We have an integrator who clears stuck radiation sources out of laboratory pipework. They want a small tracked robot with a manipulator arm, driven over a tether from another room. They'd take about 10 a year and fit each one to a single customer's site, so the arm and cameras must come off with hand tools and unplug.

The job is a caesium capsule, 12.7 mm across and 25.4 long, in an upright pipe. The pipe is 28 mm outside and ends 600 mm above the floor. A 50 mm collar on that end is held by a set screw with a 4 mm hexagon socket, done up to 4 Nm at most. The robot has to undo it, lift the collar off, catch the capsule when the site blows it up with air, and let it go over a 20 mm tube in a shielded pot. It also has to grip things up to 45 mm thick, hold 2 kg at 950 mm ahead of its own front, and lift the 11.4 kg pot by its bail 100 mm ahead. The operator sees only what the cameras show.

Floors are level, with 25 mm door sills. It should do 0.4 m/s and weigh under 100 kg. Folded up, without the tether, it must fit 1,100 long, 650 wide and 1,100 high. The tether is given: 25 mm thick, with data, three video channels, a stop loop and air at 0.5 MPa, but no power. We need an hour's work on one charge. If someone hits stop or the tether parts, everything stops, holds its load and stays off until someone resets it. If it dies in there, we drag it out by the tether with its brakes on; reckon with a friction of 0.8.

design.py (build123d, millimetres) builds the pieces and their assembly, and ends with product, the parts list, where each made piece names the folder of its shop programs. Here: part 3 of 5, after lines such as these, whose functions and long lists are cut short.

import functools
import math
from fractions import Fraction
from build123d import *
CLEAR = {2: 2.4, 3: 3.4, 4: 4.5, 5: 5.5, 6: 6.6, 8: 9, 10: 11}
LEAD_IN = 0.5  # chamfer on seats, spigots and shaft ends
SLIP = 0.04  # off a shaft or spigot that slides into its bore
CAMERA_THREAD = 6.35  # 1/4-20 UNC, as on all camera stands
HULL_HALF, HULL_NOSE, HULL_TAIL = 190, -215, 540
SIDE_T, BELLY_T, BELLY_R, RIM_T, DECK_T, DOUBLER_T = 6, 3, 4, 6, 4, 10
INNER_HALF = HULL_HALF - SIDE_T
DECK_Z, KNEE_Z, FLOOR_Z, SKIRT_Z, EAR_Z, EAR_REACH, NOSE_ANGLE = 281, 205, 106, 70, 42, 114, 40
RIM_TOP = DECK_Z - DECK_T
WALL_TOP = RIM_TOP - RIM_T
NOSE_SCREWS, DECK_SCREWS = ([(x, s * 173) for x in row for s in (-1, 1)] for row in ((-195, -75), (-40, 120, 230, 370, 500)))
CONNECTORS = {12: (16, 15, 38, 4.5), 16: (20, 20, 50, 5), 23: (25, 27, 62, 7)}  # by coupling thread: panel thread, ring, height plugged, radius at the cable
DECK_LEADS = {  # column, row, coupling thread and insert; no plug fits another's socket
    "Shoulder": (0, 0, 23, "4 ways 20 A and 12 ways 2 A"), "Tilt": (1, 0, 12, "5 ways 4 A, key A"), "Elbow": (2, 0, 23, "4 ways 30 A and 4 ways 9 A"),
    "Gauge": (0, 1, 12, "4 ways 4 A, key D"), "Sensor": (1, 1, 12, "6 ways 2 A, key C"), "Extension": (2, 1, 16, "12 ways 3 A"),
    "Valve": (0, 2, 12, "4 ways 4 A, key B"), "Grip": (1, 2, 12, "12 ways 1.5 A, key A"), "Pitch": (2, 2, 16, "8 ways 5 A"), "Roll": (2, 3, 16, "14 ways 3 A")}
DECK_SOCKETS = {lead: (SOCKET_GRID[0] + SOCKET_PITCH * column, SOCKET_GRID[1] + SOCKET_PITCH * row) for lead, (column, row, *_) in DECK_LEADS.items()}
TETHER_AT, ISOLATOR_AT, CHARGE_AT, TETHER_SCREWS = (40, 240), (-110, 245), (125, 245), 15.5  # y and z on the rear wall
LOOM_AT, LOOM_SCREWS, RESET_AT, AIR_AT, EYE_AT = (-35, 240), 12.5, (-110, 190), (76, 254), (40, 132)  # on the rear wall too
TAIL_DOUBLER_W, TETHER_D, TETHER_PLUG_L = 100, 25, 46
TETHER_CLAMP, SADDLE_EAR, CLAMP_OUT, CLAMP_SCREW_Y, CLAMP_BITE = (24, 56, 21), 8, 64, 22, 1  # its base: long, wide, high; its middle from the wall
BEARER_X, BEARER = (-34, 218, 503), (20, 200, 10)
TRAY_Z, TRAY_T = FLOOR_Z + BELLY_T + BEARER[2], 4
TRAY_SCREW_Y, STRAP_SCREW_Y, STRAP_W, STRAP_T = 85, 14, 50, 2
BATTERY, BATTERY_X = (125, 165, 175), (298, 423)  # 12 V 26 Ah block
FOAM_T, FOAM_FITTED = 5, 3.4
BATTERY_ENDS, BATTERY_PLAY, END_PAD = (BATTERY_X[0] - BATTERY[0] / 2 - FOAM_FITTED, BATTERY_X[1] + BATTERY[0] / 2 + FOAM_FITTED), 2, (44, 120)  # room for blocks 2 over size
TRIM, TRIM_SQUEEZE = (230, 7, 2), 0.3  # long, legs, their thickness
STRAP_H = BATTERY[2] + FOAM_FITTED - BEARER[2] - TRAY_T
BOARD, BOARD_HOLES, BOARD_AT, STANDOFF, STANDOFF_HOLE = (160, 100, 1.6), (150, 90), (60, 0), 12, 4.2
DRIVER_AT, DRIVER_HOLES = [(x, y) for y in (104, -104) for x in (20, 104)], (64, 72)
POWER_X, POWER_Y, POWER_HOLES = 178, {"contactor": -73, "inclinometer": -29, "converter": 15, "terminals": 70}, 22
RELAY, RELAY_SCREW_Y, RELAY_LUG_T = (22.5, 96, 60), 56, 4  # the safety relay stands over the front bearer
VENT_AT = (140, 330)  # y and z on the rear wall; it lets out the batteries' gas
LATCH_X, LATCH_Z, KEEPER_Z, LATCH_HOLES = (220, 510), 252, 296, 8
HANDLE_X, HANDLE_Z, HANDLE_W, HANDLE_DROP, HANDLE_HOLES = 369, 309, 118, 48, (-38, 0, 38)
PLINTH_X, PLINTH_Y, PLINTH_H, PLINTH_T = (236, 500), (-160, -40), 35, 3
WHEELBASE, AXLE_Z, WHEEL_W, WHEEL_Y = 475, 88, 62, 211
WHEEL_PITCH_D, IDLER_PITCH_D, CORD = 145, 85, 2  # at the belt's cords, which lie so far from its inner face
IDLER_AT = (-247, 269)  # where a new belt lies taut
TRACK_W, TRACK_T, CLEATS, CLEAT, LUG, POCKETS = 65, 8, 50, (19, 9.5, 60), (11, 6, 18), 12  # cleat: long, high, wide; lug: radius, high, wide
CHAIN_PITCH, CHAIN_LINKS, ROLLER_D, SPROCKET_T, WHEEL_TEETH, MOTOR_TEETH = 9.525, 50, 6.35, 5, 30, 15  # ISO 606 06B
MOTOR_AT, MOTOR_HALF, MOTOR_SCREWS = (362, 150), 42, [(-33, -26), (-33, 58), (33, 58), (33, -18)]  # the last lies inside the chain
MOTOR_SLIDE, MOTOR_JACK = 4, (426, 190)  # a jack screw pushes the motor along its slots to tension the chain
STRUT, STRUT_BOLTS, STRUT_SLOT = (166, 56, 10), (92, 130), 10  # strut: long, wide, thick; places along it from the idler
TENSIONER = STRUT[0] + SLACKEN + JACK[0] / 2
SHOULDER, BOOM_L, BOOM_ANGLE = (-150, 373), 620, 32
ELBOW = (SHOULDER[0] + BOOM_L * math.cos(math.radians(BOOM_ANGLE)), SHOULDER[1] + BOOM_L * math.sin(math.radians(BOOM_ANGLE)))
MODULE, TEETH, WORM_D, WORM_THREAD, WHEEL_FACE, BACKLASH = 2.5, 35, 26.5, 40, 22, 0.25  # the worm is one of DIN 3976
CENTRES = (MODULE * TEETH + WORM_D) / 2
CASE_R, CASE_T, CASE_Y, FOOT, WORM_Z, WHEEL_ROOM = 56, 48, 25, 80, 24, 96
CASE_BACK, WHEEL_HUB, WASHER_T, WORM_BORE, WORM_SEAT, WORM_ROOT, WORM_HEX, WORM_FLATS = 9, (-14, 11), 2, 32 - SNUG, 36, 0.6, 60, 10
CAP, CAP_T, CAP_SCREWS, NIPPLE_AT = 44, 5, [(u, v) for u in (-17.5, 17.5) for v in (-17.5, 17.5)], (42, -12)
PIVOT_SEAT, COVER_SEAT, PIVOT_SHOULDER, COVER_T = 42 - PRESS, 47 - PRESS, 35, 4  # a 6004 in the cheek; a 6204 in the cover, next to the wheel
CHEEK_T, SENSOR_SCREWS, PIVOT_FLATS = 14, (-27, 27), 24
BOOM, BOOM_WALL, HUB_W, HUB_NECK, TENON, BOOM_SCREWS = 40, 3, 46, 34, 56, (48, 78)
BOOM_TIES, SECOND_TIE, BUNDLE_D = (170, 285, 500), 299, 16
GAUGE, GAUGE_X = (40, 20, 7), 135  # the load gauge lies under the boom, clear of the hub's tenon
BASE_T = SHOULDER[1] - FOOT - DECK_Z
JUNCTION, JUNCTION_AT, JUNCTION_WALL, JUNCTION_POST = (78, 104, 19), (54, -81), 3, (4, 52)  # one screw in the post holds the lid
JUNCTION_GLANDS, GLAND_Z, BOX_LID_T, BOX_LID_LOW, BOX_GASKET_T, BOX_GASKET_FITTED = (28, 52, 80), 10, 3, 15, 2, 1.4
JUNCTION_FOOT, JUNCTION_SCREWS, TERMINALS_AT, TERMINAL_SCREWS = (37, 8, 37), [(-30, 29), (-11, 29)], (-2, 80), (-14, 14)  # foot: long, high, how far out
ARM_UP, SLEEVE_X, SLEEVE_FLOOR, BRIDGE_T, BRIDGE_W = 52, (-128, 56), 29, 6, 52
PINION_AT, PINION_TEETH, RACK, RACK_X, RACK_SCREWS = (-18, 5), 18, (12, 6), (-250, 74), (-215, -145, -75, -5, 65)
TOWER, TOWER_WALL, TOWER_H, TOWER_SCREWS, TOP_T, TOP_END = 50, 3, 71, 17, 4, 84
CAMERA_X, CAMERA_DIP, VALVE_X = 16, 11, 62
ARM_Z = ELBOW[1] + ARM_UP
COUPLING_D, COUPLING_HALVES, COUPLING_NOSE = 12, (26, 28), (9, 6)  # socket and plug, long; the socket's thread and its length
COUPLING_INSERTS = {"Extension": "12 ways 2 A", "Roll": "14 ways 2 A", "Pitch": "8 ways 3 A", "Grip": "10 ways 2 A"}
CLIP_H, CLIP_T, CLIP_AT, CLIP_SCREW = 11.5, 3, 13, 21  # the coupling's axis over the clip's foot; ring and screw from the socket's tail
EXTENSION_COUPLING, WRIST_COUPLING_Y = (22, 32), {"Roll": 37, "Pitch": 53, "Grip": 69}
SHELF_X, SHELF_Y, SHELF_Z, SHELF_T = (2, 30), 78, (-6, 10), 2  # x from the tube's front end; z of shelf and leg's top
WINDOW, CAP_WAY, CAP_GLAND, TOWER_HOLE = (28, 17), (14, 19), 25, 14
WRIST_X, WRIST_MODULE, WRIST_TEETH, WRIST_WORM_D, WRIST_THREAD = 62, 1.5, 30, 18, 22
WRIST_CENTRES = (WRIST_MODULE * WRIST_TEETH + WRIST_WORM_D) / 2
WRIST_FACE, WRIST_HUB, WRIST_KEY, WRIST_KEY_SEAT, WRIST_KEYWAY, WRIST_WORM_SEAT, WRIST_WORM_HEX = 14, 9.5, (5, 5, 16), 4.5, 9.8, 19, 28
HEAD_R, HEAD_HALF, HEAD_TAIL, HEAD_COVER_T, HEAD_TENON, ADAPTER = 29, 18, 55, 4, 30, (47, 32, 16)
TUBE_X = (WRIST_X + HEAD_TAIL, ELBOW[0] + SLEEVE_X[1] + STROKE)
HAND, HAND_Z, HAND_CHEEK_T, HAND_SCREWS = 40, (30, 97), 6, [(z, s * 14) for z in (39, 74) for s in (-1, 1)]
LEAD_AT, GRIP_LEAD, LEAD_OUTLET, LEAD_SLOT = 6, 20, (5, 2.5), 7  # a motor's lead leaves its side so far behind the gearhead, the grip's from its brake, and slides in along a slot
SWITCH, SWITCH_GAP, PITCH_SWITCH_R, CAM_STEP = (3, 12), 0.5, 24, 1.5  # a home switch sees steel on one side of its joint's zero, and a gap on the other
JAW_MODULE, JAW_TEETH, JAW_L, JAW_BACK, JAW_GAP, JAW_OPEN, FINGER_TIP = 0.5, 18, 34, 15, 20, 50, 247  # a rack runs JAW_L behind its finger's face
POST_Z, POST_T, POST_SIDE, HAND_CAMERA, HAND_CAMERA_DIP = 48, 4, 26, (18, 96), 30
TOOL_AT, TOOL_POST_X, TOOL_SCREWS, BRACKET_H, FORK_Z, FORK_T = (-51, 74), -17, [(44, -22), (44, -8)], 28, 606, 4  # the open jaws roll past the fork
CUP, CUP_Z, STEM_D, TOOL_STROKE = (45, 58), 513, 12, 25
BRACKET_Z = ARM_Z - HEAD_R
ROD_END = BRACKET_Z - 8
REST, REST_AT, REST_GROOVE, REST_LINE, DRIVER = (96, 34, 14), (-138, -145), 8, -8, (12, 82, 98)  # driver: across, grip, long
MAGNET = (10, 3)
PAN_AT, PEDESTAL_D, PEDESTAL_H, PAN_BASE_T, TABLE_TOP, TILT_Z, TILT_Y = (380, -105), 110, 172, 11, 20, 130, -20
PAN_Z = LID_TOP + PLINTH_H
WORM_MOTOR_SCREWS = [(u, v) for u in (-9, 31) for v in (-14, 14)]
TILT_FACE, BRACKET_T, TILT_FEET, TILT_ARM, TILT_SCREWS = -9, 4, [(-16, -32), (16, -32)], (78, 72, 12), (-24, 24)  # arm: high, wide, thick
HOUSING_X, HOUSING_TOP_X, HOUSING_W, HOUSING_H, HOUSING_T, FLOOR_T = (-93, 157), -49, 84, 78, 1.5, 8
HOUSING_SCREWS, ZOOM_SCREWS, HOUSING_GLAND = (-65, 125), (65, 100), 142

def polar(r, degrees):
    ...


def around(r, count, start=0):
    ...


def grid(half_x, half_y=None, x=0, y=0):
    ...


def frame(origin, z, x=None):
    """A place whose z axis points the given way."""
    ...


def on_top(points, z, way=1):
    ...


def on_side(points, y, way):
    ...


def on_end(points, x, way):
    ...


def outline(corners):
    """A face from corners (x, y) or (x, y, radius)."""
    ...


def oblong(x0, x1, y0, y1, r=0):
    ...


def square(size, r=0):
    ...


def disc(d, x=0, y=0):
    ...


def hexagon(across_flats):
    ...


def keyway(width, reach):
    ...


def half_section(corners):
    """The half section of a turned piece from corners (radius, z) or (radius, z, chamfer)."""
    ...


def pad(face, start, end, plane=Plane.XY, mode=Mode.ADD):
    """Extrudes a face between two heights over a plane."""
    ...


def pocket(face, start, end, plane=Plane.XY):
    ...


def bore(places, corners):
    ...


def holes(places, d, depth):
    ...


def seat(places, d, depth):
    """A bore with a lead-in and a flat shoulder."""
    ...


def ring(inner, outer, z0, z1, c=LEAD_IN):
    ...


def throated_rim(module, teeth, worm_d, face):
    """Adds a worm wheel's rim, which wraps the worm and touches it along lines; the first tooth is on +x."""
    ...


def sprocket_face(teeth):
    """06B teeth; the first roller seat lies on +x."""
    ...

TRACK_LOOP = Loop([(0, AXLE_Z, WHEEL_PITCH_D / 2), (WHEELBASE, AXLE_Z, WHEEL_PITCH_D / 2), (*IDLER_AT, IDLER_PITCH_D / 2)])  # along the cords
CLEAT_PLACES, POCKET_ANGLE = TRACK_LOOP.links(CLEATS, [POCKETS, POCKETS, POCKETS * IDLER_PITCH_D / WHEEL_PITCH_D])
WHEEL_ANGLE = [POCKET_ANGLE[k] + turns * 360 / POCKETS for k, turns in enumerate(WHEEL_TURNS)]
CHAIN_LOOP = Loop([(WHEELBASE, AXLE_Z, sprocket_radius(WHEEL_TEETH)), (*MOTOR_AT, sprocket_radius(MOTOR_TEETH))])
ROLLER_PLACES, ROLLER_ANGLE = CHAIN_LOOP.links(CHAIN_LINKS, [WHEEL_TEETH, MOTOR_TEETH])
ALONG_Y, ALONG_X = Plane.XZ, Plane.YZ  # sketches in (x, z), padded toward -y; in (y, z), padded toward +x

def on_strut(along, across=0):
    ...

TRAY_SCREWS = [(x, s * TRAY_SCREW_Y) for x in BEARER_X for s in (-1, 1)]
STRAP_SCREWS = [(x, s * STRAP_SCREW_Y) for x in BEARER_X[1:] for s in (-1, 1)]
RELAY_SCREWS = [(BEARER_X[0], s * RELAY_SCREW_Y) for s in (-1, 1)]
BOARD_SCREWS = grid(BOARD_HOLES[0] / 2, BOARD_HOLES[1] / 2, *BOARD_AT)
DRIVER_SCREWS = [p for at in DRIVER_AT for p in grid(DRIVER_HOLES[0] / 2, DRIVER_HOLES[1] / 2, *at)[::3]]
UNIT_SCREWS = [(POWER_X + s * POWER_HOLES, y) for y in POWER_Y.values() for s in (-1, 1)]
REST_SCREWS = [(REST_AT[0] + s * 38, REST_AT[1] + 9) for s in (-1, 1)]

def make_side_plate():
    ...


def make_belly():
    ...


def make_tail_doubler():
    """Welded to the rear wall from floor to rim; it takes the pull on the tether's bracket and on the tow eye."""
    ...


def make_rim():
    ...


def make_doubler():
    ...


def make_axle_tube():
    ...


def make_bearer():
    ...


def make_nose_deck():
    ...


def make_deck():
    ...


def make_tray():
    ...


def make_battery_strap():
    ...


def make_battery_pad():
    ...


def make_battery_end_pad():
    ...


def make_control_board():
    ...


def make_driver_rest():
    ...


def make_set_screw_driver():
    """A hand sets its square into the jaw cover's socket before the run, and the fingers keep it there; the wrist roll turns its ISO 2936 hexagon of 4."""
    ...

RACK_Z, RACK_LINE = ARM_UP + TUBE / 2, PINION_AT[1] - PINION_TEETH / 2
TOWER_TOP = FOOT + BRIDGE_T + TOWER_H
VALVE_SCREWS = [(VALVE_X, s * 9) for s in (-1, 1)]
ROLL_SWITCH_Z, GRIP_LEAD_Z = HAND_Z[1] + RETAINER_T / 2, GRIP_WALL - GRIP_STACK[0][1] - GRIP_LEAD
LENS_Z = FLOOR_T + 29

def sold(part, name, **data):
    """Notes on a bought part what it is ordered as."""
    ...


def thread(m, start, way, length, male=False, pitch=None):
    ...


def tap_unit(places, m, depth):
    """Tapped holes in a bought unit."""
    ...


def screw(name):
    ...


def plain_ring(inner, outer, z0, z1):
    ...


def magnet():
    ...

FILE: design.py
def tow_eye():
    with BuildPart() as p:
        revolve(half_section([(0, -13), (4, -13, 0.6), (4, 0), (10, 0), (10, 6, 2), (0, 6)]), Axis.Z)
        revolve(Pos(0, 0, 18) * disc(8, 14), Axis((0, 0, 18), (0, 1, 0)))
    return sold(p.part, "eye bolt DIN 580 M8", material="steel", finish="zinc steel", threads=[thread(8, (0, 0, 0), (0, 0, -1), 13, True)])


def grease_nipple():
    with BuildPart() as p:
        revolve(half_section([(0, -5.5), (3, -5.5, 0.5), (3, 0), (0, 0)]), Axis.Z)
        pad(square(9, 1), 0, 11)
        add(frame((4, 0, 6.5), (1, 0, 0)) * Solid.revolve(half_section([(0, 0), (2.2, 0), (2.2, 4), (3.25, 6), (2.2, 9), (0, 9)]), 360, Axis.Z))
    return sold(p.part, "grease nipple DIN 71412 C M6, 90 degrees", material="steel", finish="zinc steel", threads=[thread(6, (0, 0, 0), (0, 0, -1), 5.5, True)])


def parallel_key(width, height, length):
    with BuildPart() as p:
        pad(oblong(-length / 2, length / 2, -width / 2, width / 2, width / 2), 0, height)
    return sold(p.part, f"parallel key DIN 6885 A {width} x {height} x {length}", material="steel", finish="steel")


def gland(finish="black plastic"):
    with BuildPart() as p:
        revolve(half_section([(3.5, -8), (6, -8), (6, 5.5), (8.35, 5.5), (8.35, 22, 2.5), (3.5, 22)]), Axis.Z)
        pad(Face(hexagon(15).outer_wire(), [disc(7).outer_wire()]), 0, 3.5)
    return sold(p.part, "GLAND M12", finish=finish)


GLAND_WAYS, GLAND_BORE, GLAND_L = around(4.5, 3, 90), 18, 26
TRIPLE_GLAND = f"cable gland M{CAP_GLAND}, bore {GLAND_BORE}, with a slit insert for three cables of 4 to 4.5"

def triple_gland():
    r = CAP_GLAND / 2
    with BuildPart() as p:
        revolve(half_section([(0, -8), (r, -8, LEAD_IN), (r, 6), (14, 6), (14, GLAND_L, 2.5), (0, GLAND_L)]), Axis.Z)
        pad(hexagon(29), 0, 4)
        seat(on_top([(0, 0)], GLAND_L), GLAND_BORE, GLAND_L + 8)
    return sold(p.part, TRIPLE_GLAND, material="plastic", finish="#e6e2cc plastic", threads=[thread(CAP_GLAND, (0, 0, 0), (0, 0, -1), 8, True)])


def gland_insert():
    """The cables are pressed into it from the side, once their couplings are through."""
    with BuildPart() as p:
        pad(disc(GLAND_BORE), GLAND_L - 14, GLAND_L - 2)
        for x, y in GLAND_WAYS:
            pocket(disc(4.5, x, y), 0, GLAND_L)
            pocket(Pos(x, y) * keyway(0.4, GLAND_BORE).rotate(Axis.Z, math.degrees(math.atan2(y, x))), 0, GLAND_L)
    return sold(p.part, TRIPLE_GLAND, material="rubber", finish="black rubber")


def loom_gland():
    with BuildPart() as p:
        revolve(half_section([(4.5, -8), (8, -8, LEAD_IN), (8, 5.5), (10.5, 5.5), (10.5, 25, 2.5), (4.5, 25)]), Axis.Z)
        pad(Face(hexagon(19).outer_wire(), [disc(9).outer_wire()]), 0, 3.5)
    return sold(p.part, "cable gland M16 for 5 to 10", material="plastic", finish="black plastic", threads=[thread(16, (0, 0, 0), (0, 0, -1), 8, True)])


def gland_nut():
    with BuildPart() as p:
        pad(hexagon(19), 0, 3)
        pocket(disc(16), 0, 3)
    return sold(p.part, "gland nut M16 x 1.5", material="brass", finish="zinc steel", threads=[thread(16, (0, 0, 0), (0, 0, 1), 3)])


def grommet():
    r, t = TOWER_HOLE / 2, TOWER_WALL
    with BuildPart() as p:
        revolve(half_section([(2, -t - 2), (r + 2, -t - 2, 0.5), (r + 2, -t), (r, -t), (r, 0), (r + 2, 0), (r + 2, 2, 0.5), (2, 2)]), Axis.Z)
        pocket(keyway(0.2, TOWER_HOLE), -t - 2, 2)
    return sold(p.part, f"slit rubber grommet {TOWER_HOLE} x 4", material="rubber", finish="black rubber", flexible=True)


def cable_bush(hole, way, length, slit=False):
    r = hole / 2 + 0.2
    with BuildPart() as p:
        revolve(half_section([(way / 2, -length), (r, -length, 0.5), (r, 0), (r + 1.3, 0), (r + 1.3, 1.5, 0.5), (way / 2, 1.5)]), Axis.Z)
        if slit:
            pocket(keyway(0.2, hole), -length, 1.5)
    name = f"{'slit ' * slit}rubber cable bush for a {hole} hole, bore {way}" if way else f"rubber blanking plug for a {hole} hole"
    return sold(p.part, f"{name}, {length} long", material="rubber", finish="black rubber", flexible=True)


def coupling_clip():
    """z is the coupling's axis, from the socket's tail; the foot lies toward -y."""
    r, ends = COUPLING_D / 2, (CLIP_AT - 4, CLIP_AT + 4)
    with BuildPart() as p:
        pad(oblong(-4, 4, -CLIP_H, CLIP_T - CLIP_H), ends[0], CLIP_SCREW + 4)
        pad(oblong(-3, 3, -CLIP_H, 0), *ends)
        pad(disc(COUPLING_D + 3), *ends)
        pocket(disc(COUPLING_D), *ends)
        pocket(oblong(1 - r, r - 1, 0, COUPLING_D), *ends)
        holes(on_side([(0, CLIP_SCREW)], -CLIP_H, -1), CLEAR[3], CLIP_T)
    return sold(p.part, f"nylon snap clip for {COUPLING_D}, screw fixing", material="plastic", finish="black plastic")


def tether_clamp(saddle):
    """The base, or the saddle over it; z = 0 is the parting. The bore is smaller than the tether, whose sheath it grips."""
    (long, wide, high), r = TETHER_CLAMP, (TETHER_D - CLAMP_BITE) / 2
    high = SADDLE_EAR if saddle else high
    with BuildPart() as p:
        pad(disc(TETHER_D + 7), -long / 2, long / 2, ALONG_X)
        pocket(square(wide), -wide, 0)
        pad(oblong(-long / 2, long / 2, -wide / 2, wide / 2, 4), 0, high)
        for s in (-1, 1):
            bore(on_end([(0, 0)], s * long / 2, s), [(0, 0), (r + 2, 0), (r, -3), (r, -long / 2), (0, -long / 2)])
        holes(on_top([(0, s * CLAMP_SCREW_Y) for s in (-1, 1)], high), CLEAR[6], high)
    return sold(p.part, f"{'saddle' if saddle else 'base'} of a cable clamp for {TETHER_D}, with flared mouths", material="aluminium", finish="#4a4440 paint")


def edge_trim():
    """It lines the tray's opening beside the batteries; y runs into the sheet, whose underside is z = 0."""
    with BuildPart() as p:
        pad(oblong(-BATTERY_PLAY - TRIM_SQUEEZE, TRIM[1], -TRIM[2], TRAY_T + TRIM[2], 1.5), -TRIM[0] / 2, TRIM[0] / 2, ALONG_X)
        pocket(oblong(0, TRIM[1], 0, TRAY_T), -TRIM[0] / 2, TRIM[0] / 2, ALONG_X)
    return sold(p.part, f"rubber U-channel edge trim for {TRAY_T} mm sheet, {TRIM[0]} long", material="rubber", finish="black rubber")


# ---------------------------------------------------------------- bought units
def track_belt():
    """Laid out in (x, z) along its cords, where its pitch is that of the wheels' pockets; a lug under each cleat."""
    (long, high, wide), back = CLEAT, TRACK_T - CORD
    cleat = Solid.extrude(Pos(0, 0, -wide / 2) * outline([(-long / 2, back - 2), (long / 2, back - 2), (long / 2 - 2, back + high, 5), (2 - long / 2, back + high, 5)]), (0, 0, wide))
    foot = math.sqrt(LUG[0] ** 2 - (LUG[0] - LUG[1] - 1) ** 2)
    lug = Solid.extrude(Pos(0, -CORD, -LUG[2] / 2) * Face(Wire([Edge.make_three_point_arc((-foot, 1), (0, -LUG[1]), (foot, 1)), Edge.make_line((foot, 1), (-foot, 1))])), (0, 0, LUG[2]))
    with BuildPart() as p:
        pad(TRACK_LOOP.band(-CORD, back), -TRACK_W / 2, TRACK_W / 2)
        add([place * block for place in CLEAT_PLACES for block in (cleat, lug)])
    return sold(p.part, "endless corded rubber track belt 65 x 1900, 50 cleats and drive lugs", material="rubber", finish="#2b2a2c rubber", grams=2030)


# The worm wheels are a gear cutter's stock wheels, bored to order. At the rated torques DIN 3996 gives flank pressures of 545 MPa at the shoulder
# and 475 at the wrist, where this bronze bears 660, and at the shoulder's peak a root stress of 57, where it bears 128.
def worm_wheel():
    with BuildPart() as p:
        throated_rim(MODULE, TEETH, WORM_D, WHEEL_FACE)
        pad(disc(42), WHEEL_HUB[0], 0)
        pocket(hexagon(PIVOT_FLATS), *WHEEL_HUB)
    return sold(p.part, f"throated worm wheel, module {MODULE}, {TEETH} teeth, CuAl10Ni, hexagon bore {PIVOT_FLATS}", material="bronze", finish="bronze", grams=980)


def wrist_wheel():
    with BuildPart() as p:
        throated_rim(WRIST_MODULE, WRIST_TEETH, WRIST_WORM_D, WRIST_FACE)
        revolve(ring(15, 26, -WRIST_HUB, WRIST_HUB), Axis.Z)
        pocket(disc(15), -WRIST_HUB, WRIST_HUB)
        pocket(keyway(WRIST_KEY[0], WRIST_KEYWAY), -WRIST_HUB, WRIST_HUB)
    return sold(p.part, f"throated worm wheel, module {WRIST_MODULE}, {WRIST_TEETH} teeth, CuAl10Ni, bore 15 with keyway", material="bronze", finish="bronze", grams=170)


def chain():
    roller = Solid.revolve(half_section([(0, -6.7), (1.6, -6.7), (1.6, -4), (ROLLER_D / 2, -4), (ROLLER_D / 2, 4), (1.6, 4), (1.6, 6.7), (0, 6.7)]), 360, Axis.Z)
    with BuildPart() as p:
        for s in (-1, 1):
            pad(CHAIN_LOOP.band(-4.1, 4.1), s * 2.9, s * 5.4)
        add([place * roller for place in ROLLER_PLACES])
    return sold(p.part, f"roller chain 06B-1, {CHAIN_LINKS} links", material="steel", finish="blackened steel", grams=195)


def motor_sprocket():
    with BuildPart() as p:
        pad(sprocket_face(MOTOR_TEETH), 0, SPROCKET_T)
        pad(disc(30), -7, 0)
        pocket(disc(15), -7, SPROCKET_T)
        pocket(oblong(0, 9.8, -2.5, 2.5), -7, SPROCKET_T)
    return sold(p.part, "sprocket 06B-1, 15 teeth, bore 15 with keyway", material="steel", finish="blackened steel")


def track_motor_name(side):
    return f"{side} worm gear motor 24 V 250 W 25:1, 120 rpm 15 Nm, with spring brake and encoder"


def track_motor(side, s):
    """On the side plate's inner face, the output axis at the origin; s is the way out."""
    barrel = Plane((0, -s * 39, 42), x_dir=(0, 1, 0), z_dir=(-1, 0, 0))
    with BuildPart() as p:
        pad(oblong(-MOTOR_HALF, MOTOR_HALF, -36, 72, 8), 0, s * 76, ALONG_Y)
        pad(disc(35.8), 0, -s * 4, ALONG_Y)
        pad(disc(76), MOTOR_HALF, 168, barrel)
        pad(disc(62), 168, 196, barrel)
        holes(on_side([(0, 0)], s * 4, s), 20.05, 34)
        threads = tap_unit(on_side(MOTOR_SCREWS, 0, s), 6, 14)
    return sold(p.part, track_motor_name(side), material="aluminium", finish="black paint", grams=3700, threads=threads)


def track_motor_shaft(side):
    with BuildPart() as p:
        revolve(half_section([(0, -30), (10, -30), (10, 7), (7.48, 7), (7.48, 18.5, LEAD_IN), (0, 18.5)]), Axis.Z)
        pad(oblong(6, 9.5, -2.48, 2.48), 7, 18)
        threads = tap_unit(on_top([(0, 0)], 18.5), 6, 14)
    return sold(p.part, track_motor_name(side), material="steel", finish="steel", threads=threads)


SHOULDER_MOTOR = "planetary gear motor 42 mm 24 V 100 W 74:1, 47 rpm 15 Nm, hollow output, with brake and encoder"
ELBOW_MOTOR = "offset-shaft gear motor 24 V 50 W 50:1, 60 rpm 5.8 Nm, hollow output, with brake and encoder"
EXTENSION_MOTOR = "planetary gear motor 32 mm, flat brushless 24 V 15 W 178:1, 16 rpm 5 Nm, with brake and Hall sensors"
PITCH_MOTOR = "planetary gear motor 32 mm, flat brushless 24 V 25 W 66:1, 75 rpm 2.4 Nm, with Hall sensors"
ROLL_MOTOR = "planetary gear motor 32 mm, flat brushless 24 V 15 W 178:1, 16 rpm 5 Nm, with Hall sensors"
GRIP_MOTOR = "planetary gear motor 22 mm, flat brushless 24 V 6 W 294:1, 21 rpm 1.8 Nm, with brake and Hall sensors"
HEAD_MOTOR = "self-locking worm gear motor 24 V 6 W, 1 rpm 6 Nm, with 360 degree Hall angle sensor and limit switches"
SENSOR = "position transmitter: 10 k potentiometer and two limit switches"
CYLINDER = "air cylinder ISO 6432, 16 x 25, double acting, with throttles"
SHOULDER_STACK, SHOULDER_LEAD, EXTENSION_BRAKE = ((42, 56), (40, 60), (34, 24)), 50, (30, 14)  # gearhead, motor, and brake with encoder


def lead_outlet(stack, behind=LEAD_AT):
    """Where a gearmotor's lead leaves it."""
    return 0, stack[1][0] / 2 + LEAD_OUTLET[1], -stack[0][1] - behind


def gearmotor(name, stack, pilot, journal, grams, screws=(), m=3, flange=None, finish="black paint", lead=LEAD_AT):
    """Gearhead, motor and brake lie under z = 0; the face has tapped holes, or a flange with clearance holes."""
    _, out, level = lead_outlet(stack, lead)
    with BuildPart() as p:
        z = 0
        for d, length in stack:
            revolve(half_section([(0, z - length), (d / 2, z - length, 0.8), (d / 2, z), (0, z)]), Axis.Z)
            z -= length
        pad(disc(LEAD_OUTLET[0], 0, level), -out, 0, ALONG_Y)
        if pilot:
            pad(disc(pilot - 0.1), 0, 1)
        if flange:
            pad(flange, -5, 0)
            holes(on_top(screws, 0), CLEAR[m], 5)
        holes(on_top([(0, 0)], 1), journal + 0.05, 13 if pilot else 17)
        threads = [] if flange else tap_unit(on_top(screws, 0), m, 7)
    return sold(p.part, name, material="steel", finish=finish, grams=grams, threads=threads)


def motor_shaft(name, journal, collar, flats, length, m=None):
    """A hexagon output shaft, which may have a tapped end."""
    with BuildPart() as p:
        pad(disc(journal), -12, collar)
        pad(hexagon(flats - SLIP), collar, length)
        threads = tap_unit(on_top([(0, 0)], length), m, 9) if m else []
    return sold(p.part, name, material="steel", finish="steel", threads=threads)


ELBOW_MOTOR_AT = (56, 9.5)


def elbow_motor():
    """x points from the worm to the pivot; z = 0 lies on the worm cap. Its drum is fluted."""
    x, y = ELBOW_MOTOR_AT
    with BuildPart() as p:
        pad(oblong(-CAP / 2, x, -CAP / 2, CAP / 2, 4), 0, 18)
        pad(disc(66, x, y), 0, 18)
        add(Pos(x, y) * Solid.revolve(half_section([(0, 18), (35, 18), (35, 70, 2), (31, 70), (31, 80, 3), (0, 80)]), 360, Axis.Z))
        holes(on_top([(x + u, y + v) for u, v in around(35.5, 12)], 70), 3.5, 48)
        holes(on_top([(0, 0)], 0, -1), 20.05, 16)
        holes(on_top(CAP_SCREWS, 18), CLEAR[4], 18)
    return sold(p.part, ELBOW_MOTOR, material="steel", finish="#2c2c33 paint", grams=1050)


def hollow_output(name):
    """It takes the worm's hexagon."""
    with BuildPart() as p:
        pad(disc(20), 0.5, 16)
        pocket(hexagon(WORM_FLATS), 0.5, 16)
    return sold(p.part, name, material="steel", finish="steel", grams=30)


def head_motor():
    with BuildPart() as p:
        pad(oblong(-17, 41, -20, 20, 4), -35, 0)
        pad(disc(31, 0, -17.5), 41, 98, ALONG_X)
        holes(on_top([(0, 0)], 0), 11.05, 12)
        threads = tap_unit(on_top(WORM_MOTOR_SCREWS, 0), 3, 8)
    return sold(p.part, HEAD_MOTOR, material="steel", finish="zinc steel", grams=340, threads=threads)


def sensor():
    with BuildPart() as p:
        pad(oblong(-33, 33, -8, 8, 8), 0, 3)
        revolve(half_section([(3.03, 0), (19, 0), (19, 26, 2), (0, 26), (0, 12), (3.03, 12)]), Axis.Z)
        holes(on_top([(x, 0) for x in SENSOR_SCREWS], 3), CLEAR[3], 3)
    return sold(p.part, SENSOR, material="plastic", finish="black plastic", grams=55)


def sensor_shaft():
    r = (6 - SLIP) / 2
    with BuildPart() as p:
        revolve(half_section([(0, -12), (r, -12, LEAD_IN), (r, 12), (0, 12)]), Axis.Z)
    return sold(p.part, SENSOR, material="steel", finish="steel", grams=6)


def home_switch():
    """It senses toward -z."""
    with BuildPart() as p:
        revolve(half_section([(0, 0), (SWITCH[0] / 2, 0, 0.2), (SWITCH[0] / 2, SWITCH[1]), (0, SWITCH[1])]), Axis.Z)
    return sold(p.part, "inductive proximity switch 3 x 12, 10 to 30 V, range 1", material="steel", finish="stainless steel")


def boom_gauge():
    """Bonded to a patch of bare metal. The boom's bending moment gives it 2.8 microstrain a N m."""
    long, wide, high = GAUGE
    with BuildPart() as p:
        pad(oblong(-long / 2, long / 2, -wide / 2, wide / 2, 4), 0, high)
        fillet(p.edges().group_by(Axis.Z)[-1], 2)
    return sold(p.part, "sealed full-bridge strain gauge with amplifier 5 V, 0.5 to 4.5 V over 1000 microstrain each way", material="plastic", finish="black plastic", grams=12)


def air_cylinder():
    with BuildPart() as p:
        revolve(half_section([(3.03, -16), (8, -16, LEAD_IN), (8, 0), (11, 0), (11, 14), (9.5, 14), (9.5, 48), (11, 48), (11, 62, 1), (0, 62), (0, 23 + TOOL_STROKE), (8, 23 + TOOL_STROKE), (8, 15), (3.03, 15)]), Axis.Z)
        for z in (7, 55):
            pad(disc(8, 0, z), -9, -22, ALONG_Y)
    return sold(p.part, CYLINDER, material="aluminium", finish="#3a3a48 paint", grams=70, threads=[thread(16, (0, 0, 0), (0, 0, -1), 16, True)])


def air_piston():
    end = ROD_END - BRACKET_Z - BRACKET_H - 12
    with BuildPart() as p:
        revolve(half_section([(0, end), (3, end, LEAD_IN), (3, 15 + TOOL_STROKE), (7.97, 15 + TOOL_STROKE), (7.97, 23 + TOOL_STROKE), (0, 23 + TOOL_STROKE)]), Axis.Z)
    return sold(p.part, CYLINDER, material="steel", finish="chrome", grams=25, threads=[thread(6, (0, 0, end), (0, 0, 1), 12, True)])


def air_valve():
    """Hangs under z = 0, its two coils at the bottom and its push-in fittings forward. Without power it shuts both ends of the cylinder."""
    with BuildPart() as p:
        pad(oblong(-9, 9, -14, 14, 2), -36, 0)
        for s in (-1, 1):
            pad(oblong(-7, 7, s * 0.5, s * 12.5, 2), -64, -36)
        for y, z in ((-7, -26), (7, -26), (0, -12)):
            pad(disc(8, y, z), -22, -9, ALONG_X)
        threads = tap_unit(on_top([(0, y) for _, y in VALVE_SCREWS], 0), 4, 8)
    return sold(p.part, "5/3 solenoid valve M5, closed centre, two coils 24 V 2 W", material="aluminium", finish="#3a3030 paint", grams=95, threads=threads)


def regulator():
    with BuildPart() as p:
        pad(oblong(-26, 26, -16, 16, 3), 0, 34)
        pad(disc(26, 0, 19), 26, 56, ALONG_X)
        pad(disc(10, 0, 22), -42, -26, ALONG_X)
        pad(disc(22, 0, 19), 16, 26, ALONG_Y)
        pad(disc(10, 0, 19), -28, -16, ALONG_Y)
        threads = tap_unit(on_top([(-18, 0), (18, 0)], 0, -1), 4, 9)
    return sold(p.part, "air regulator with gauge, 0.8 MPa", material="brass", finish="brass", grams=210, threads=threads)


def video_driver():
    with BuildPart() as p:
        pad(oblong(-26, 26, -18, 18, 3), 0, 28)
        threads = tap_unit(on_top([(-18, 0), (18, 0)], 0, -1), 4, 9)
    return sold(p.part, "three-channel video line driver 12 V 2 W", material="aluminium", finish="#3a2622 paint", grams=80, threads=threads)


def bullet_camera():
    """Looks toward -x; its foot is at the origin."""
    with BuildPart() as p:
        add(frame((0, 0, 18), (-1, 0, 0)) * Solid.revolve(half_section([(0, -30), (3, -30), (3, -14), (15, -14, 2), (15, -8), (14.4, -8), (14.4, -7), (15, -7), (15, 22), (12, 24), (12, 38), (13.5, 38),
                                                                        (13.5, 50), (12.8, 50), (12.8, 52), (13.5, 52), (13.5, 66, 1), (10, 66), (9, 62), (0, 62)]), 360, Axis.Z))
        pad(disc(14), 0, 8)
        threads = tap_unit(on_top([(0, 0)], 0, -1), CAMERA_THREAD, 10)
    return sold(p.part, "bullet camera 12 V 1.5 W", material="aluminium", finish="black paint", grams=95, threads=threads)


MOUNT_BALL, MOUNT_NECK = 28, 24
MOUNT_TOP = Pos(0, 0, MOUNT_BALL) * Rot(0, -CAMERA_DIP, 0) * Pos(0, 0, MOUNT_NECK)


def camera_mount():
    with BuildPart() as p:
        revolve(half_section([(0, 0), (12, 0), (12, 22), (9, MOUNT_BALL + 4), (0, MOUNT_BALL + 4)]), Axis.Z)
        add(MOUNT_TOP * Solid.revolve(half_section([(0, -MOUNT_NECK), (3.5, -MOUNT_NECK), (3.5, -5), (8, -5), (8, 0), (CAMERA_THREAD / 2, 0), (CAMERA_THREAD / 2, 6), (0, 6)]), 360, Axis.Z))
        pad(disc(8, 0, 16), 10, 20, ALONG_Y)
        threads = tap_unit(on_top([(0, 0)], 0, -1), CAMERA_THREAD, 11)
    return sold(p.part, "locking ball mount for cameras", material="aluminium", finish="black paint", grams=45, threads=threads + [thread(CAMERA_THREAD, tuple(MOUNT_TOP.position), tuple(Plane(MOUNT_TOP).z_dir), 6, True)])


def zoom_camera():
    with BuildPart() as p:
        pad(oblong(40, 128, -28, 28, 4), FLOOR_T, FLOOR_T + 58)
        add(frame((0, 0, LENS_Z), (-1, 0, 0)) * Solid.revolve(half_section([(0, -40), (20, -40), (20, -30), (24, -30), (24, 42, 1), (20, 42), (19, 38), (0, 38)]), 360, Axis.Z))
        threads = tap_unit(on_top([(x, 0) for x in ZOOM_SCREWS], FLOOR_T, -1), CAMERA_THREAD, 10)
    return sold(p.part, "colour camera with motor zoom lens, 12 V 4 W", material="aluminium", finish="black paint", grams=620, threads=threads)


def window():
    with BuildPart() as p:
        pad(disc(54), 0, 2)
    return sold(p.part, "glass disc 54 x 2", material="glass", finish="clear")


def battery():
    with BuildPart() as p:
        pad(oblong(-BATTERY[0] / 2, BATTERY[0] / 2, -BATTERY[1] / 2, BATTERY[1] / 2, 4), 0, BATTERY[2])
        fillet(p.edges().group_by(Axis.Z)[-1], 2)
        for s in (-1, 1):
            pad(oblong(-8, 8, s * 54, s * 66, 2), BATTERY[2], BATTERY[2] + 12)
    return sold(p.part, "sealed lead-acid battery 12 V 26 Ah", material="plastic", finish="dark grey plastic", grams=8500)


def eared_unit(name, width, height, finish, grams, posts=2):
    """A box on two ears, with terminals on its top."""
    with BuildPart() as p:
        pad(oblong(-POWER_HOLES - 5, POWER_HOLES + 5, -8, 8, 3), 0, 3)
        pad(oblong(5.5 - POWER_HOLES, POWER_HOLES - 5.5, -width / 2, width / 2, 3), 0, height)
        for k in range(posts):
            pad(disc(7, 0, (k - (posts - 1) / 2) * (width - 10) / (posts - 1)), height, height + 7)
        holes(on_top([(-POWER_HOLES, 0), (POWER_HOLES, 0)], 3), CLEAR[4], 3)
    return sold(p.part, name, material="plastic", finish=finish, grams=grams)


def dual_driver(name, grams, fins):
    with BuildPart() as p:
        pad(oblong(-38, 38, -42, 42, 3), 0, 4)
        pad(oblong(-26, 26, -30, -16), 4, 20)
        for k in range(7):
            pad(oblong(k * 8 - 25, k * 8 - 23, -10, 38), 4, fins)
        holes(on_top(grid(DRIVER_HOLES[0] / 2, DRIVER_HOLES[1] / 2)[::3], 4), CLEAR[4], 4)
    return sold(p.part, name, material="aluminium", finish="black paint", grams=grams)


def safety_relay():
    """Its plug-in terminals lie in the step at its rear."""
    wide, long, high = RELAY
    with BuildPart() as p:
        pad(oblong(-7, 7, -RELAY_SCREW_Y - 7, RELAY_SCREW_Y + 7, 4), 0, RELAY_LUG_T)
        pad(oblong(-wide / 2, wide / 2, -long / 2, long / 2, 2), 0, high)
        pocket(oblong(wide / 2 - 6, wide, 6 - long / 2, long / 2 - 6), high - 16, high)
        holes(on_top([(0, s * RELAY_SCREW_Y) for s in (-1, 1)], RELAY_LUG_T), CLEAR[5], RELAY_LUG_T)
    return sold(p.part, "safety relay 24 V, two channels, monitored manual reset, contacts 6 A", material="plastic", finish="yellow plastic", grams=170)


LOOM_ELBOW, LOOM_INSERT = (36, 34), "19 ways 8 A"  # the angled plug's outlet: out from the wall, and up


def loom_socket():
    """All leads of the lid come through it."""
    with BuildPart() as p:
        pad(square(32, 3), 0, 3)
        revolve(half_section([(0, -14), (10, -14, 1), (10, 0), (11.5, 3), (11.5, 16, LEAD_IN), (0, 16)]), Axis.Z)
        holes(on_top(grid(LOOM_SCREWS), 3), CLEAR[3], 3)
    return sold(p.part, f"sealed flange socket M23, {LOOM_INSERT}", material="brass", finish="zinc steel", grams=45, threads=[thread(23, (0, 0, 5), (0, 0, 1), 11, True, 1)])


def loom_plug():
    out, high = LOOM_ELBOW
    with BuildPart() as p:
        revolve(half_section([(11.5, 6), (13.5, 6, LEAD_IN), (13.5, 22, 1), (11, 22), (11, out + 10, 3), (0, out + 10), (0, 16), (11.5, 16)]), Axis.Z)
        pad(disc(17, 0, out), -high, 0, ALONG_Y)
    return sold(p.part, f"sealed angled plug M23, {LOOM_INSERT}", material="plastic", finish="black plastic", grams=70, threads=[thread(23, (0, 0, 6), (0, 0, 1), 10, False, 1)])


def air_union():
    with BuildPart() as p:
        revolve(half_section([(2, -19), (5, -19, LEAD_IN), (5, -14), (6, -14, LEAD_IN), (6, 0), (5, 5), (5, 12, LEAD_IN), (2, 12)]), Axis.Z)
        pad(Face(hexagon(15).outer_wire(), [disc(4).outer_wire()]), 0, 5)
    return sold(p.part, "push-in bulkhead union M12 for tube 4", material="brass", finish="zinc steel", threads=[thread(12, (0, 0, 0), (0, 0, -1), 14, True)])


def deck_socket(lead):
    size, insert = DECK_LEADS[lead][2:]
    panel, r = CONNECTORS[size][0], size / 2
    with BuildPart() as p:
        revolve(half_section([(0, -10), (panel / 2, -10, LEAD_IN), (panel / 2, 0), (r, 0), (r, 14, LEAD_IN), (0, 14)]), Axis.Z)
        pad(hexagon(panel + 2), 0, 3.5)
    return sold(p.part, f"sealed panel socket M{size}, {insert}", material="brass", finish="zinc steel", grams=round(1.5 * size),
                threads=[thread(panel, (0, 0, 0), (0, 0, -1), 10, True), thread(size, (0, 0, 5), (0, 0, 1), 9, True, 1)])


def deck_plug(lead):
    size, insert = DECK_LEADS[lead][2:]
    (_, ring_d, top, tail), r = CONNECTORS[size], size / 2
    with BuildPart() as p:
        revolve(half_section([(r, 6), (ring_d / 2, 6, LEAD_IN), (ring_d / 2, 18, LEAD_IN), (ring_d / 2 - 1, 18), (ring_d / 2 - 1, top - 10), (tail, top), (0, top), (0, 14), (r, 14)]), Axis.Z)
    return sold(p.part, f"sealed crimp plug M{size}, {insert}", material="plastic", finish="black plastic", grams=round(size**2 / 9), threads=[thread(size, (0, 0, 6), (0, 0, 1), 8, False, 1)])


def lead_socket(motor):
    """On the harness; z runs from its tail."""
    r, long, (m, nose) = COUPLING_D / 2, COUPLING_HALVES[0], COUPLING_NOSE
    with BuildPart() as p:
        revolve(half_section([(0, 0), (3.5, 0), (r, 6), (r, long, LEAD_IN), (m / 2, long), (m / 2, long + nose, LEAD_IN), (0, long + nose)]), Axis.Z)
    return sold(p.part, f"keyed cable socket M{m}, {COUPLING_INSERTS[motor]}", material="brass", finish="nickel", grams=12, threads=[thread(m, (0, 0, long), (0, 0, 1), nose, True, 0.5)])


def lead_plug(motor):
    """On the motor's own lead."""
    r, start, end, (m, nose) = COUPLING_D / 2, COUPLING_HALVES[0], sum(COUPLING_HALVES), COUPLING_NOSE
    with BuildPart() as p:
        revolve(half_section([(m / 2, start), (r, start, LEAD_IN), (r, start + 10, LEAD_IN), (r - 1, start + 10), (r - 1, end - 6), (3.5, end), (0, end), (0, start + nose), (m / 2, start + nose)]), Axis.Z)
    return sold(p.part, f"keyed cable plug M{m}, {COUPLING_INSERTS[motor]}", material="brass", finish="nickel", grams=10, threads=[thread(m, (0, 0, start), (0, 0, 1), nose, False, 0.5)])


def panel_unit(name, head, finish, grams, deep=36):
    """A 22 mm panel unit; head is its half section outside."""
    with BuildPart() as p:
        revolve(half_section([(0, -deep), (10, -deep), (10, -12), (11, -12), (11, 0), *head, (0, head[-1][1])]), Axis.Z)
    return sold(p.part, name, material="plastic", finish=finish, grams=grams, threads=[thread(22, (0, 0, 0), (0, 0, -1), 12, True, 1)])


def panel_nut():
    with BuildPart() as p:
        pad(hexagon(27), 0, 5)
        pocket(disc(22), 0, 5)
    return sold(p.part, "panel nut M22 x 1", material="brass", finish="zinc steel", threads=[thread(22, (0, 0, 0), (0, 0, 1), 5, False, 1)])


def tether_socket():
    with BuildPart() as p:
        pad(square(40, 4), 0, 3)
        revolve(half_section([(0, -18), (14.9, -18, 1), (14.9, 0), (15, 3), (15, 17, LEAD_IN), (0, 17)]), Axis.Z)
        holes(on_top(grid(TETHER_SCREWS), 3), CLEAR[3], 3)
    return sold(p.part, "keyed circular socket, size 20, with coaxial and air contacts", material="aluminium", finish="zinc steel", grams=60, threads=[thread(30, (0, 0, 5), (0, 0, 1), 12, True, 1.5)])


def tether_plug():
    """It is screwed home before the clamp behind it is shut, and so carries no pull."""
    with BuildPart() as p:
        revolve(half_section([(15, 6), (18, 6, 1), (18, 26, 1), (13, 26), (13, 36), (15.5, 36), (15.5, TETHER_PLUG_L, 2), (0, TETHER_PLUG_L), (0, 17), (15, 17)]), Axis.Z)
    return sold(p.part, "keyed circular plug, size 20", material="aluminium", finish="zinc steel", grams=85, threads=[thread(30, (0, 0, 6), (0, 0, 1), 11, False, 1.5)])


HOOK = KEEPER_Z - LATCH_Z - 6


def latch():
    with BuildPart() as p:
        pad(outline([(-15, -10, 3), (15, -10, 3), (14, 5, 3), (7, 22, 2), (-7, 22, 2), (-14, 5, 3)]), 0, 1.5)
        pad(disc(15, 0, 14), 1.5, 9)
        pad(outline([(-5, 14), (5, 14), (8, HOOK - 7), (8, HOOK + 2, 2), (-8, HOOK + 2, 2), (-8, HOOK - 7)]), 1.6, 4.6)
        pocket(oblong(-5.1, 5.1, HOOK - 4, HOOK), 1.6, 4.6)
        holes(on_top([(-LATCH_HOLES, 0), (LATCH_HOLES, 0)], 1.5), CLEAR[4], 1.5)
    return sold(p.part, "rotary draw latch", material="steel", finish="zinc steel")


def keeper():
    with BuildPart() as p:
        pad(outline([(-8, -10, 2), (8, -10, 2), (14, 6, 2), (-14, 6, 2)]), 0, 1.5)
        pad(oblong(-5, 5, -9, -6), 1.5, 6)
        holes(on_top([(-LATCH_HOLES, 0), (LATCH_HOLES, 0)], 1.5), 3.1, 1.5)
    return sold(p.part, "keeper of a draw latch", material="steel", finish="zinc steel")


HANDLE, HANDLE_OUT = "folding chest handle 118", 7  # for lifting the lid, not the robot


def handle_plate():
    with BuildPart() as p:
        pad(oblong(-48, 48, -17, 4, 3), 0, 2)
        pad(disc(11, 0, HANDLE_OUT), -46, 46, ALONG_X)
        pocket(disc(7.1, 0, HANDLE_OUT), -46, 46, ALONG_X)
        holes(on_top([(u, -11) for u in HANDLE_HOLES], 2), 3.1, 2)
    return sold(p.part, HANDLE, material="steel", finish="zinc steel")


def handle_bail():
    half = HANDLE_W / 2 - 3.5
    with BuildPart() as p:
        path = (Pos(0, 0, HANDLE_OUT) * oblong(-half, half, -HANDLE_DROP, 0, 9)).outer_wire()
        sweep(Plane(path @ 0, z_dir=path % 0) * disc(7), path)
    return sold(p.part, HANDLE, material="steel", finish="chrome")


def handle_grip():
    with BuildPart() as p:
        pad(disc(12, -HANDLE_DROP, HANDLE_OUT), -42, 42, ALONG_X)
        pocket(disc(7, -HANDLE_DROP, HANDLE_OUT), -42, 42, ALONG_X)
    return sold(p.part, HANDLE, material="plastic", finish="black plastic")


def tie_mount():
    with BuildPart() as p:
        pad(oblong(-9, 9, -18, 18, 2), 0, 2)
        pad(oblong(-5, 5, -6, 6, 1), 2, 6)
        pocket(oblong(-3, 3, 2, 4), -6, 6, ALONG_X)
    return sold(p.part, "self-adhesive cable tie mount", material="plastic", finish="white plastic")


def cable_tie():
    """Round the boom and the bundle on its far side."""
    half = BOOM / 2
    inner = [(-half, -half, 2), (half, -half, 2), (half + BUNDLE_D, -9, 7), (half + BUNDLE_D, 9, 7), (half, half, 2), (-half, half, 2)]
    with BuildPart() as p:
        pad(Face(outline(inner).outer_wire().offset_2d(1), [outline(inner).outer_wire()]), -2.4, 2.4, ALONG_X)
    return sold(p.part, "cable tie 4.8 x 250", material="plastic", finish="#d8c4c0 plastic", flexible=True)


def box_terminals():
    with BuildPart() as p:
        pad(oblong(-22, 22, -9, 9, 2), 0, 14)
        threads = tap_unit(on_top([(x, 0) for x in TERMINAL_SCREWS], 0, -1), 4, 9)
    return sold(p.part, "plug-in terminal block, 14 ways, 20 A", material="plastic", finish="green plastic", grams=25, threads=threads)


# ---------------------------------------------------------------- placing
SIDES = {"left": -1, "right": 1}
COPIES, BOUGHT = {}, {}


def put(name, piece, places, body="hull"):
    """Copies of a piece. Where several bodies are named, the places are shared out among them in turn."""
    places, body = places if isinstance(places, list) else [places], body if isinstance(body, list) else [body]
    COPIES[name] = [(place, body[k * len(body) // len(places)]) for k, place in enumerate(places)]
    if hasattr(piece, "order_as"):
        BOUGHT[name] = piece.order_as
    return [place * piece for place in places]


def each(frames, places):
    """The same places in each of several frames."""
    return [f * place for f in frames for place in (places if isinstance(places, list) else [places])]


def up(z):
    return Pos(0, 0, z)


def down(z):
    return frame((0, 0, z), (0, 0, -1))


def outward(x, y, z, s, angle=0):
    return frame((x, s * y, z), (0, s, 0), (polar(1, angle)[0], 0, polar(1, angle)[1]))


def both_sides(points, y, way=1):
    return [place for s in SIDES.values() for place in on_side(points, s * y, s * way)]


def on_walls(points, y):
    """Upright on both sides, z outward."""
    return [frame((x, s * y, z), (0, s, 0), (-s, 0, 0)) for s in SIDES.values() for x, z in points]


def flat_pair(x, y, z, t, angle=0, way=1):
    """A flat piece on both sides, alike as seen from the left; y is its inner face."""
    return [frame((x, s * (y + t / 2) + way * t / 2, z), (0, -way, 0), (way * polar(1, angle)[0], 0, polar(1, angle)[1])) for s in SIDES.values()]


def sided(what):
    return [f"{side} {what}" for side in SIDES]


FRONT_HUBS, REAR_HUBS = ([outward(x, WHEEL_Y, AXLE_Z, s, WHEEL_ANGLE[k]) for s in SIDES.values()] for k, x in enumerate((0, WHEELBASE)))
IDLER_HUBS = [outward(IDLER_AT[0], WHEEL_Y, IDLER_AT[1], s) for s in SIDES.values()]
HUBS, HUB_BODIES = REAR_HUBS + FRONT_HUBS + IDLER_HUBS, sided("drive wheel") + sided("front wheel") + sided("idler")
TRACK_MOTORS = [outward(MOTOR_AT[0], INNER_HALF, MOTOR_AT[1], s, ROLLER_ANGLE[1]) for s in SIDES.values()]

TENSIONERS = [outward(on_strut(TENSIONER)[0], HULL_HALF, on_strut(TENSIONER)[1], s, -NOSE_ANGLE) for s in SIDES.values()]
MOTOR_JACKS = [frame((MOTOR_JACK[0], s * INNER_HALF, MOTOR_JACK[1]), (0, -s, 0)) for s in SIDES.values()]
STRUT_HOLES = [on_strut(s) for s in STRUT_BOLTS]
TRAY_TOP, BASE_TOP = TRAY_Z + TRAY_T, DECK_Z + BASE_T
STRAP_TOP = TRAY_TOP + STRAP_H + STRAP_T
DECK_PLACES = {lead: Pos(*at, DECK_Z) for lead, at in DECK_SOCKETS.items()}
DRIVERS = [Pos(x, y, TRAY_TOP) * Rot(0, 0, 180 * (y < 0)) for x, y in DRIVER_AT]
REAR_PANEL = on_end([ISOLATOR_AT, CHARGE_AT], HULL_TAIL, 1)
TETHER, VENT, EYE, LOOM, RESET, AIR = on_end([TETHER_AT, VENT_AT, EYE_AT, LOOM_AT, RESET_AT, AIR_AT], HULL_TAIL, 1)
CLAMP = Pos(HULL_TAIL + CLAMP_OUT, *TETHER_AT)
REST_FLOOR = Pos(REST_AT[0], REST_AT[1] + REST_LINE, DECK_Z + REST[2] - REST_GROOVE)

GEARBOXES = [outward(SHOULDER[0], CASE_Y, SHOULDER[1], -1), outward(ELBOW[0], CASE_Y, ELBOW[1], -1, 180)]
CASE_BODIES, WORM_BODIES = ["hull", "sleeve"], ["shoulder worm", "elbow worm"]
PIVOTS = each(GEARBOXES, Rot(0, 0, BOOM_ANGLE))
WORM_LINES = each(GEARBOXES, frame((0, -CENTRES, WORM_Z), (1, 0, 0)))
WORMS = each(WORM_LINES, Rot(0, 0, -TEETH * (BOOM_ANGLE + 90) % 360))
CHEEKS = each(GEARBOXES, Pos(0, 0, -2 * CASE_Y) * Rot(0, 180, 0))
CAP_FACE = CASE_R + CAP_T
SHOULDER_FACE = WORM_LINES[0] * down(CAP_FACE) * Rot(0, 0, -90)
BASE = Pos(SHOULDER[0], 0, DECK_Z)
JUNCTION_BOX = frame((SHOULDER[0] + JUNCTION_AT[0], JUNCTION_AT[1], BASE_TOP), (0, -1, 0))
BOOM_LINE = Pos(SHOULDER[0], 0, SHOULDER[1]) * Rot(0, -BOOM_ANGLE, 0)
BOOM_HUBS = each(PIVOTS, up(-CASE_Y))

FOREARM = Pos(ELBOW[0], 0, ELBOW[1])
BRIDGE_TOP = FOOT + BRIDGE_T
PINION = FOREARM * Pos(*PINION_AT, RACK_Z + 0.3) * Rot(0, 0, -90)
EXTENSION_FACE = FOREARM * frame((*PINION_AT, BRIDGE_TOP), (0, 0, -1), (0, 1, 0))
MOUNT = FOREARM * Pos(CAMERA_X, 0, TOWER_TOP + TOP_T)
END_CAP = frame((TUBE_X[1], 0, ARM_Z), (1, 0, 0))
COUPLINGS = {"Extension": FOREARM * frame((*EXTENSION_COUPLING, BRIDGE_TOP + CLIP_H), (0, -1, 0))}
COUPLINGS |= {motor: frame((TUBE_X[0] + SHELF_X[1], y, ARM_Z + SHELF_Z[0] + CLIP_H), (-1, 0, 0), (0, -1, 0)) for motor, y in WRIST_COUPLING_Y.items()}
COUPLING_BODIES = ["sleeve"] + ["forearm"] * len(WRIST_COUPLING_Y)
WRIST = outward(WRIST_X, 0, ARM_Z, -1)
WRIST_WORM = WRIST * frame((WRIST_CENTRES, 0, 0), (0, 1, 0), (-1, 0, 0))
PITCH_FACE = WRIST_WORM * down(HEAD_R + ADAPTER[2])
HAND_LINE = frame((WRIST_X, 0, ARM_Z), (-1, 0, 0), (0, -1, 0))
HAND_CHEEKS = [outward(WRIST_X, HAND / 2, ARM_Z, s, 180) for s in SIDES.values()]
JAWS = [HAND_LINE * Rot(0, 0, a) * Pos(0, JAW_GAP / 2, 0) for a in (0, 180)]
SWITCHES = [HAND_CHEEKS[1] * Pos(PITCH_SWITCH_R, 0, HEAD_HALF + SWITCH_GAP - HAND / 2), HAND_LINE * frame((-15.5 - SWITCH_GAP, 0, ROLL_SWITCH_Z), (-1, 0, 0))]
JAW_BODIES = ["upper jaw", "lower jaw"]
POST = frame((WRIST_X, 0, ARM_Z + HAND / 2), (0, 0, 1), (0, 1, 0))
HAND_EYE = outward(WRIST_X - HAND_CAMERA[0], POST_SIDE, ARM_Z + HAND_CAMERA[1], -1, HAND_CAMERA_DIP)
TOOL = Pos(WRIST_X + TOOL_AT[0], TOOL_AT[1], 0)
PAN = Pos(*PAN_AT, PAN_Z)
PAN_FACE, TILT_MOTOR = PAN * frame((0, 0, -PLINTH_T), (0, 0, 1), (-1, 0, 0)), PAN * frame((0, TILT_FACE, TILT_Z), (0, -1, 0), (0, 0, -1))
TILT = PAN * frame((0, TILT_Y + TILT_ARM[2] / 2, TILT_Z), (0, -1, 0))
HOUSING = PAN * Pos(0, TILT_Y, TILT_Z + TILT_ARM[0])
CROSSED, ANGULAR, SMALL_ANGULAR = "crossed roller bearing RB 2008", "angular contact ball bearing 7201-2RS", "angular contact ball bearing 708 A"
BEARING_Z, BOX_LID_Z = PIVOT_SHOULDER + WASHER_T, JUNCTION[2] + BOX_GASKET_FITTED

if __name__ == "__main__":
    assembly = Compound(children=[
        *put("Belly", make_belly(), Pos()),  # Belly
        *put("Side plate", make_side_plate(), flat_pair(0, INNER_HALF, 0, SIDE_T)),  # Side plate
        *put("Rim", make_rim(), up(WALL_TOP)),  # Rim
        *put("Doubler", make_doubler(), up(WALL_TOP - DOUBLER_T)),  # Doubler
        *put("Tail doubler", make_tail_doubler(), frame((HULL_TAIL - BELLY_T - DOUBLER_T, 0, 0), (1, 0, 0))),  # Tail doubler
        *put("Axle tube", make_axle_tube(), on_side([(0, AXLE_Z), (WHEELBASE, AXLE_Z)], 0, -1)),  # Axle tube
        *put("Bearer", make_bearer(), on_top([(x, 0) for x in BEARER_X], FLOOR_Z + BELLY_T)),  # Bearer
        *put("Nose deck", make_nose_deck(), up(RIM_TOP)),  # Nose deck
        *put("Deck", make_deck(), up(RIM_TOP)),  # Deck
        *put("Deck screw", screw("ISO7380 M5x10"), on_top(NOSE_SCREWS + DECK_SCREWS, DECK_Z)),  # Deck screw
        *put("Shoulder deck socket", deck_socket("Shoulder"), DECK_PLACES["Shoulder"]),  # Shoulder deck socket
        *put("Shoulder deck plug", deck_plug("Shoulder"), DECK_PLACES["Shoulder"]),  # Shoulder deck plug
        *put("Tilt deck socket", deck_socket("Tilt"), DECK_PLACES["Tilt"]),  # Tilt deck socket
        *put("Tilt deck plug", deck_plug("Tilt"), DECK_PLACES["Tilt"]),  # Tilt deck plug
        *put("Elbow deck socket", deck_socket("Elbow"), DECK_PLACES["Elbow"]),  # Elbow deck socket
        *put("Elbow deck plug", deck_plug("Elbow"), DECK_PLACES["Elbow"]),  # Elbow deck plug
        *put("Gauge deck socket", deck_socket("Gauge"), DECK_PLACES["Gauge"]),  # Gauge deck socket
        *put("Gauge deck plug", deck_plug("Gauge"), DECK_PLACES["Gauge"]),  # Gauge deck plug
        *put("Sensor deck socket", deck_socket("Sensor"), DECK_PLACES["Sensor"]),  # Sensor deck socket
        *put("Sensor deck plug", deck_plug("Sensor"), DECK_PLACES["Sensor"]),  # Sensor deck plug
        *put("Extension deck socket", deck_socket("Extension"), DECK_PLACES["Extension"]),  # Extension deck socket
        *put("Extension deck plug", deck_plug("Extension"), DECK_PLACES["Extension"]),  # Extension deck plug
        *put("Valve deck socket", deck_socket("Valve"), DECK_PLACES["Valve"]),  # Valve deck socket
        *put("Valve deck plug", deck_plug("Valve"), DECK_PLACES["Valve"]),  # Valve deck plug
        *put("Grip deck socket", deck_socket("Grip"), DECK_PLACES["Grip"]),  # Grip deck socket
        *put("Grip deck plug", deck_plug("Grip"), DECK_PLACES["Grip"]),  # Grip deck plug
        *put("Pitch deck socket", deck_socket("Pitch"), DECK_PLACES["Pitch"]),  # Pitch deck socket
        *put("Pitch deck plug", deck_plug("Pitch"), DECK_PLACES["Pitch"]),  # Pitch deck plug
        *put("Roll deck socket", deck_socket("Roll"), DECK_PLACES["Roll"]),  # Roll deck socket
        *put("Roll deck plug", deck_plug("Roll"), DECK_PLACES["Roll"]),  # Roll deck plug
        *put("Tie mount", tie_mount(), Pos(-38, -100, DECK_Z)),  # Tie mount
        *put("Driver rest", make_driver_rest(), Pos(*REST_AT, DECK_Z)),  # Driver rest
        *put("Rest screw", screw("ISO4762 M4x12"), on_top(REST_SCREWS, DECK_Z + REST[2] - 6)),  # Rest screw
        *put("Rest magnet", magnet(), REST_FLOOR * up(-MAGNET[1])),  # Rest magnet
        *put("Set screw driver", make_set_screw_driver(), REST_FLOOR * frame((-REST[0] / 2, 0, DRIVER[0] / 2), (1, 0, 0))),  # Set screw driver
        *put("Tray", make_tray(), up(TRAY_Z)),  # Tray
        *put("Tray screw", screw("ISO7380 M5x12"), on_top(TRAY_SCREWS, TRAY_TOP)),  # Tray screw
        *put("Standoff", sold(plain_ring(3, STANDOFF_HOLE, 0, STANDOFF), f"STANDOFF M3x{STANDOFF}"), on_top(BOARD_SCREWS, TRAY_Z)),  # Standoff
        *put("Control board", make_control_board(), Pos(*BOARD_AT, TRAY_Z + STANDOFF)),  # Control board
        *put("Board screw", screw("ISO7380 M3x8"), on_top(BOARD_SCREWS, TRAY_Z + STANDOFF + BOARD[2])),  # Board screw
        *put("Dual driver", dual_driver("dual motor driver 24 V 2 x 25 A with brake outputs and keyed plug-in terminals", 190, 28), DRIVERS[:2]),  # Dual driver
        *put("Brushless driver", dual_driver("dual brushless motor driver 24 V 2 x 3 A with brake outputs, switch inputs and keyed plug-in terminals", 120, 14), DRIVERS[2:]),  # Brushless driver
        *put("Contactor", eared_unit("DC contactor 24 V coil, 80 A, with a mirror contact", 40, 52, "black plastic", 260), Pos(POWER_X, POWER_Y["contactor"], TRAY_TOP)),  # Contactor
        *put("Inclinometer", eared_unit("inclinometer 5 V, 30 degrees each way", 30, 16, "black plastic", 60), Pos(POWER_X, POWER_Y["inclinometer"], TRAY_TOP)),  # Inclinometer
        *put("Converter", eared_unit("DC-DC converter 24 V to 12 V 3 A", 40, 24, "zinc steel", 90, 4), Pos(POWER_X, POWER_Y["converter"], TRAY_TOP)),  # Converter
        *put("Terminal block", eared_unit("terminal block, 6 ways, 60 A, with self-resetting breakers", 60, 36, "green plastic", 120, 6), Pos(POWER_X, POWER_Y["terminals"], TRAY_TOP)),  # Terminal block
        *put("Unit screw", screw("ISO7380 M4x8"), on_top(DRIVER_SCREWS, TRAY_TOP + 4) + on_top(UNIT_SCREWS, TRAY_TOP + 3)),  # Unit screw
        *put("Safety relay", safety_relay(), Pos(BEARER_X[0], 0, TRAY_TOP)),  # Safety relay
        *put("Relay screw", screw("ISO7380 M5x16"), on_top(RELAY_SCREWS, TRAY_TOP + RELAY_LUG_T)),  # Relay screw
        *put("Battery", battery(), on_top([(x, 0) for x in BATTERY_X], FLOOR_Z + BELLY_T)),  # Battery
        *put("Edge trim", edge_trim(), [frame((sum(BATTERY_X) / 2, s * (BATTERY[1] / 2 + BATTERY_PLAY), TRAY_Z), (0, 0, 1), (s, 0, 0)) for s in (-1, 1)]),  # Edge trim
        *put("Battery strap", make_battery_strap(), up(TRAY_TOP)),  # Battery strap
        *put("Battery pad", make_battery_pad(), up(TRAY_TOP + STRAP_H - FOAM_T)),  # Battery pad
        *put("Battery end pad", make_battery_end_pad(), [frame((x, 0, TRAY_TOP + STRAP_H / 2), (s, 0, 0)) for x, s in zip(BATTERY_ENDS, (1, -1))]),  # Battery end pad
        *put("Strap screw", screw("ISO4762 M5x14"), on_top(STRAP_SCREWS, TRAY_TOP + STRAP_T)),  # Strap screw
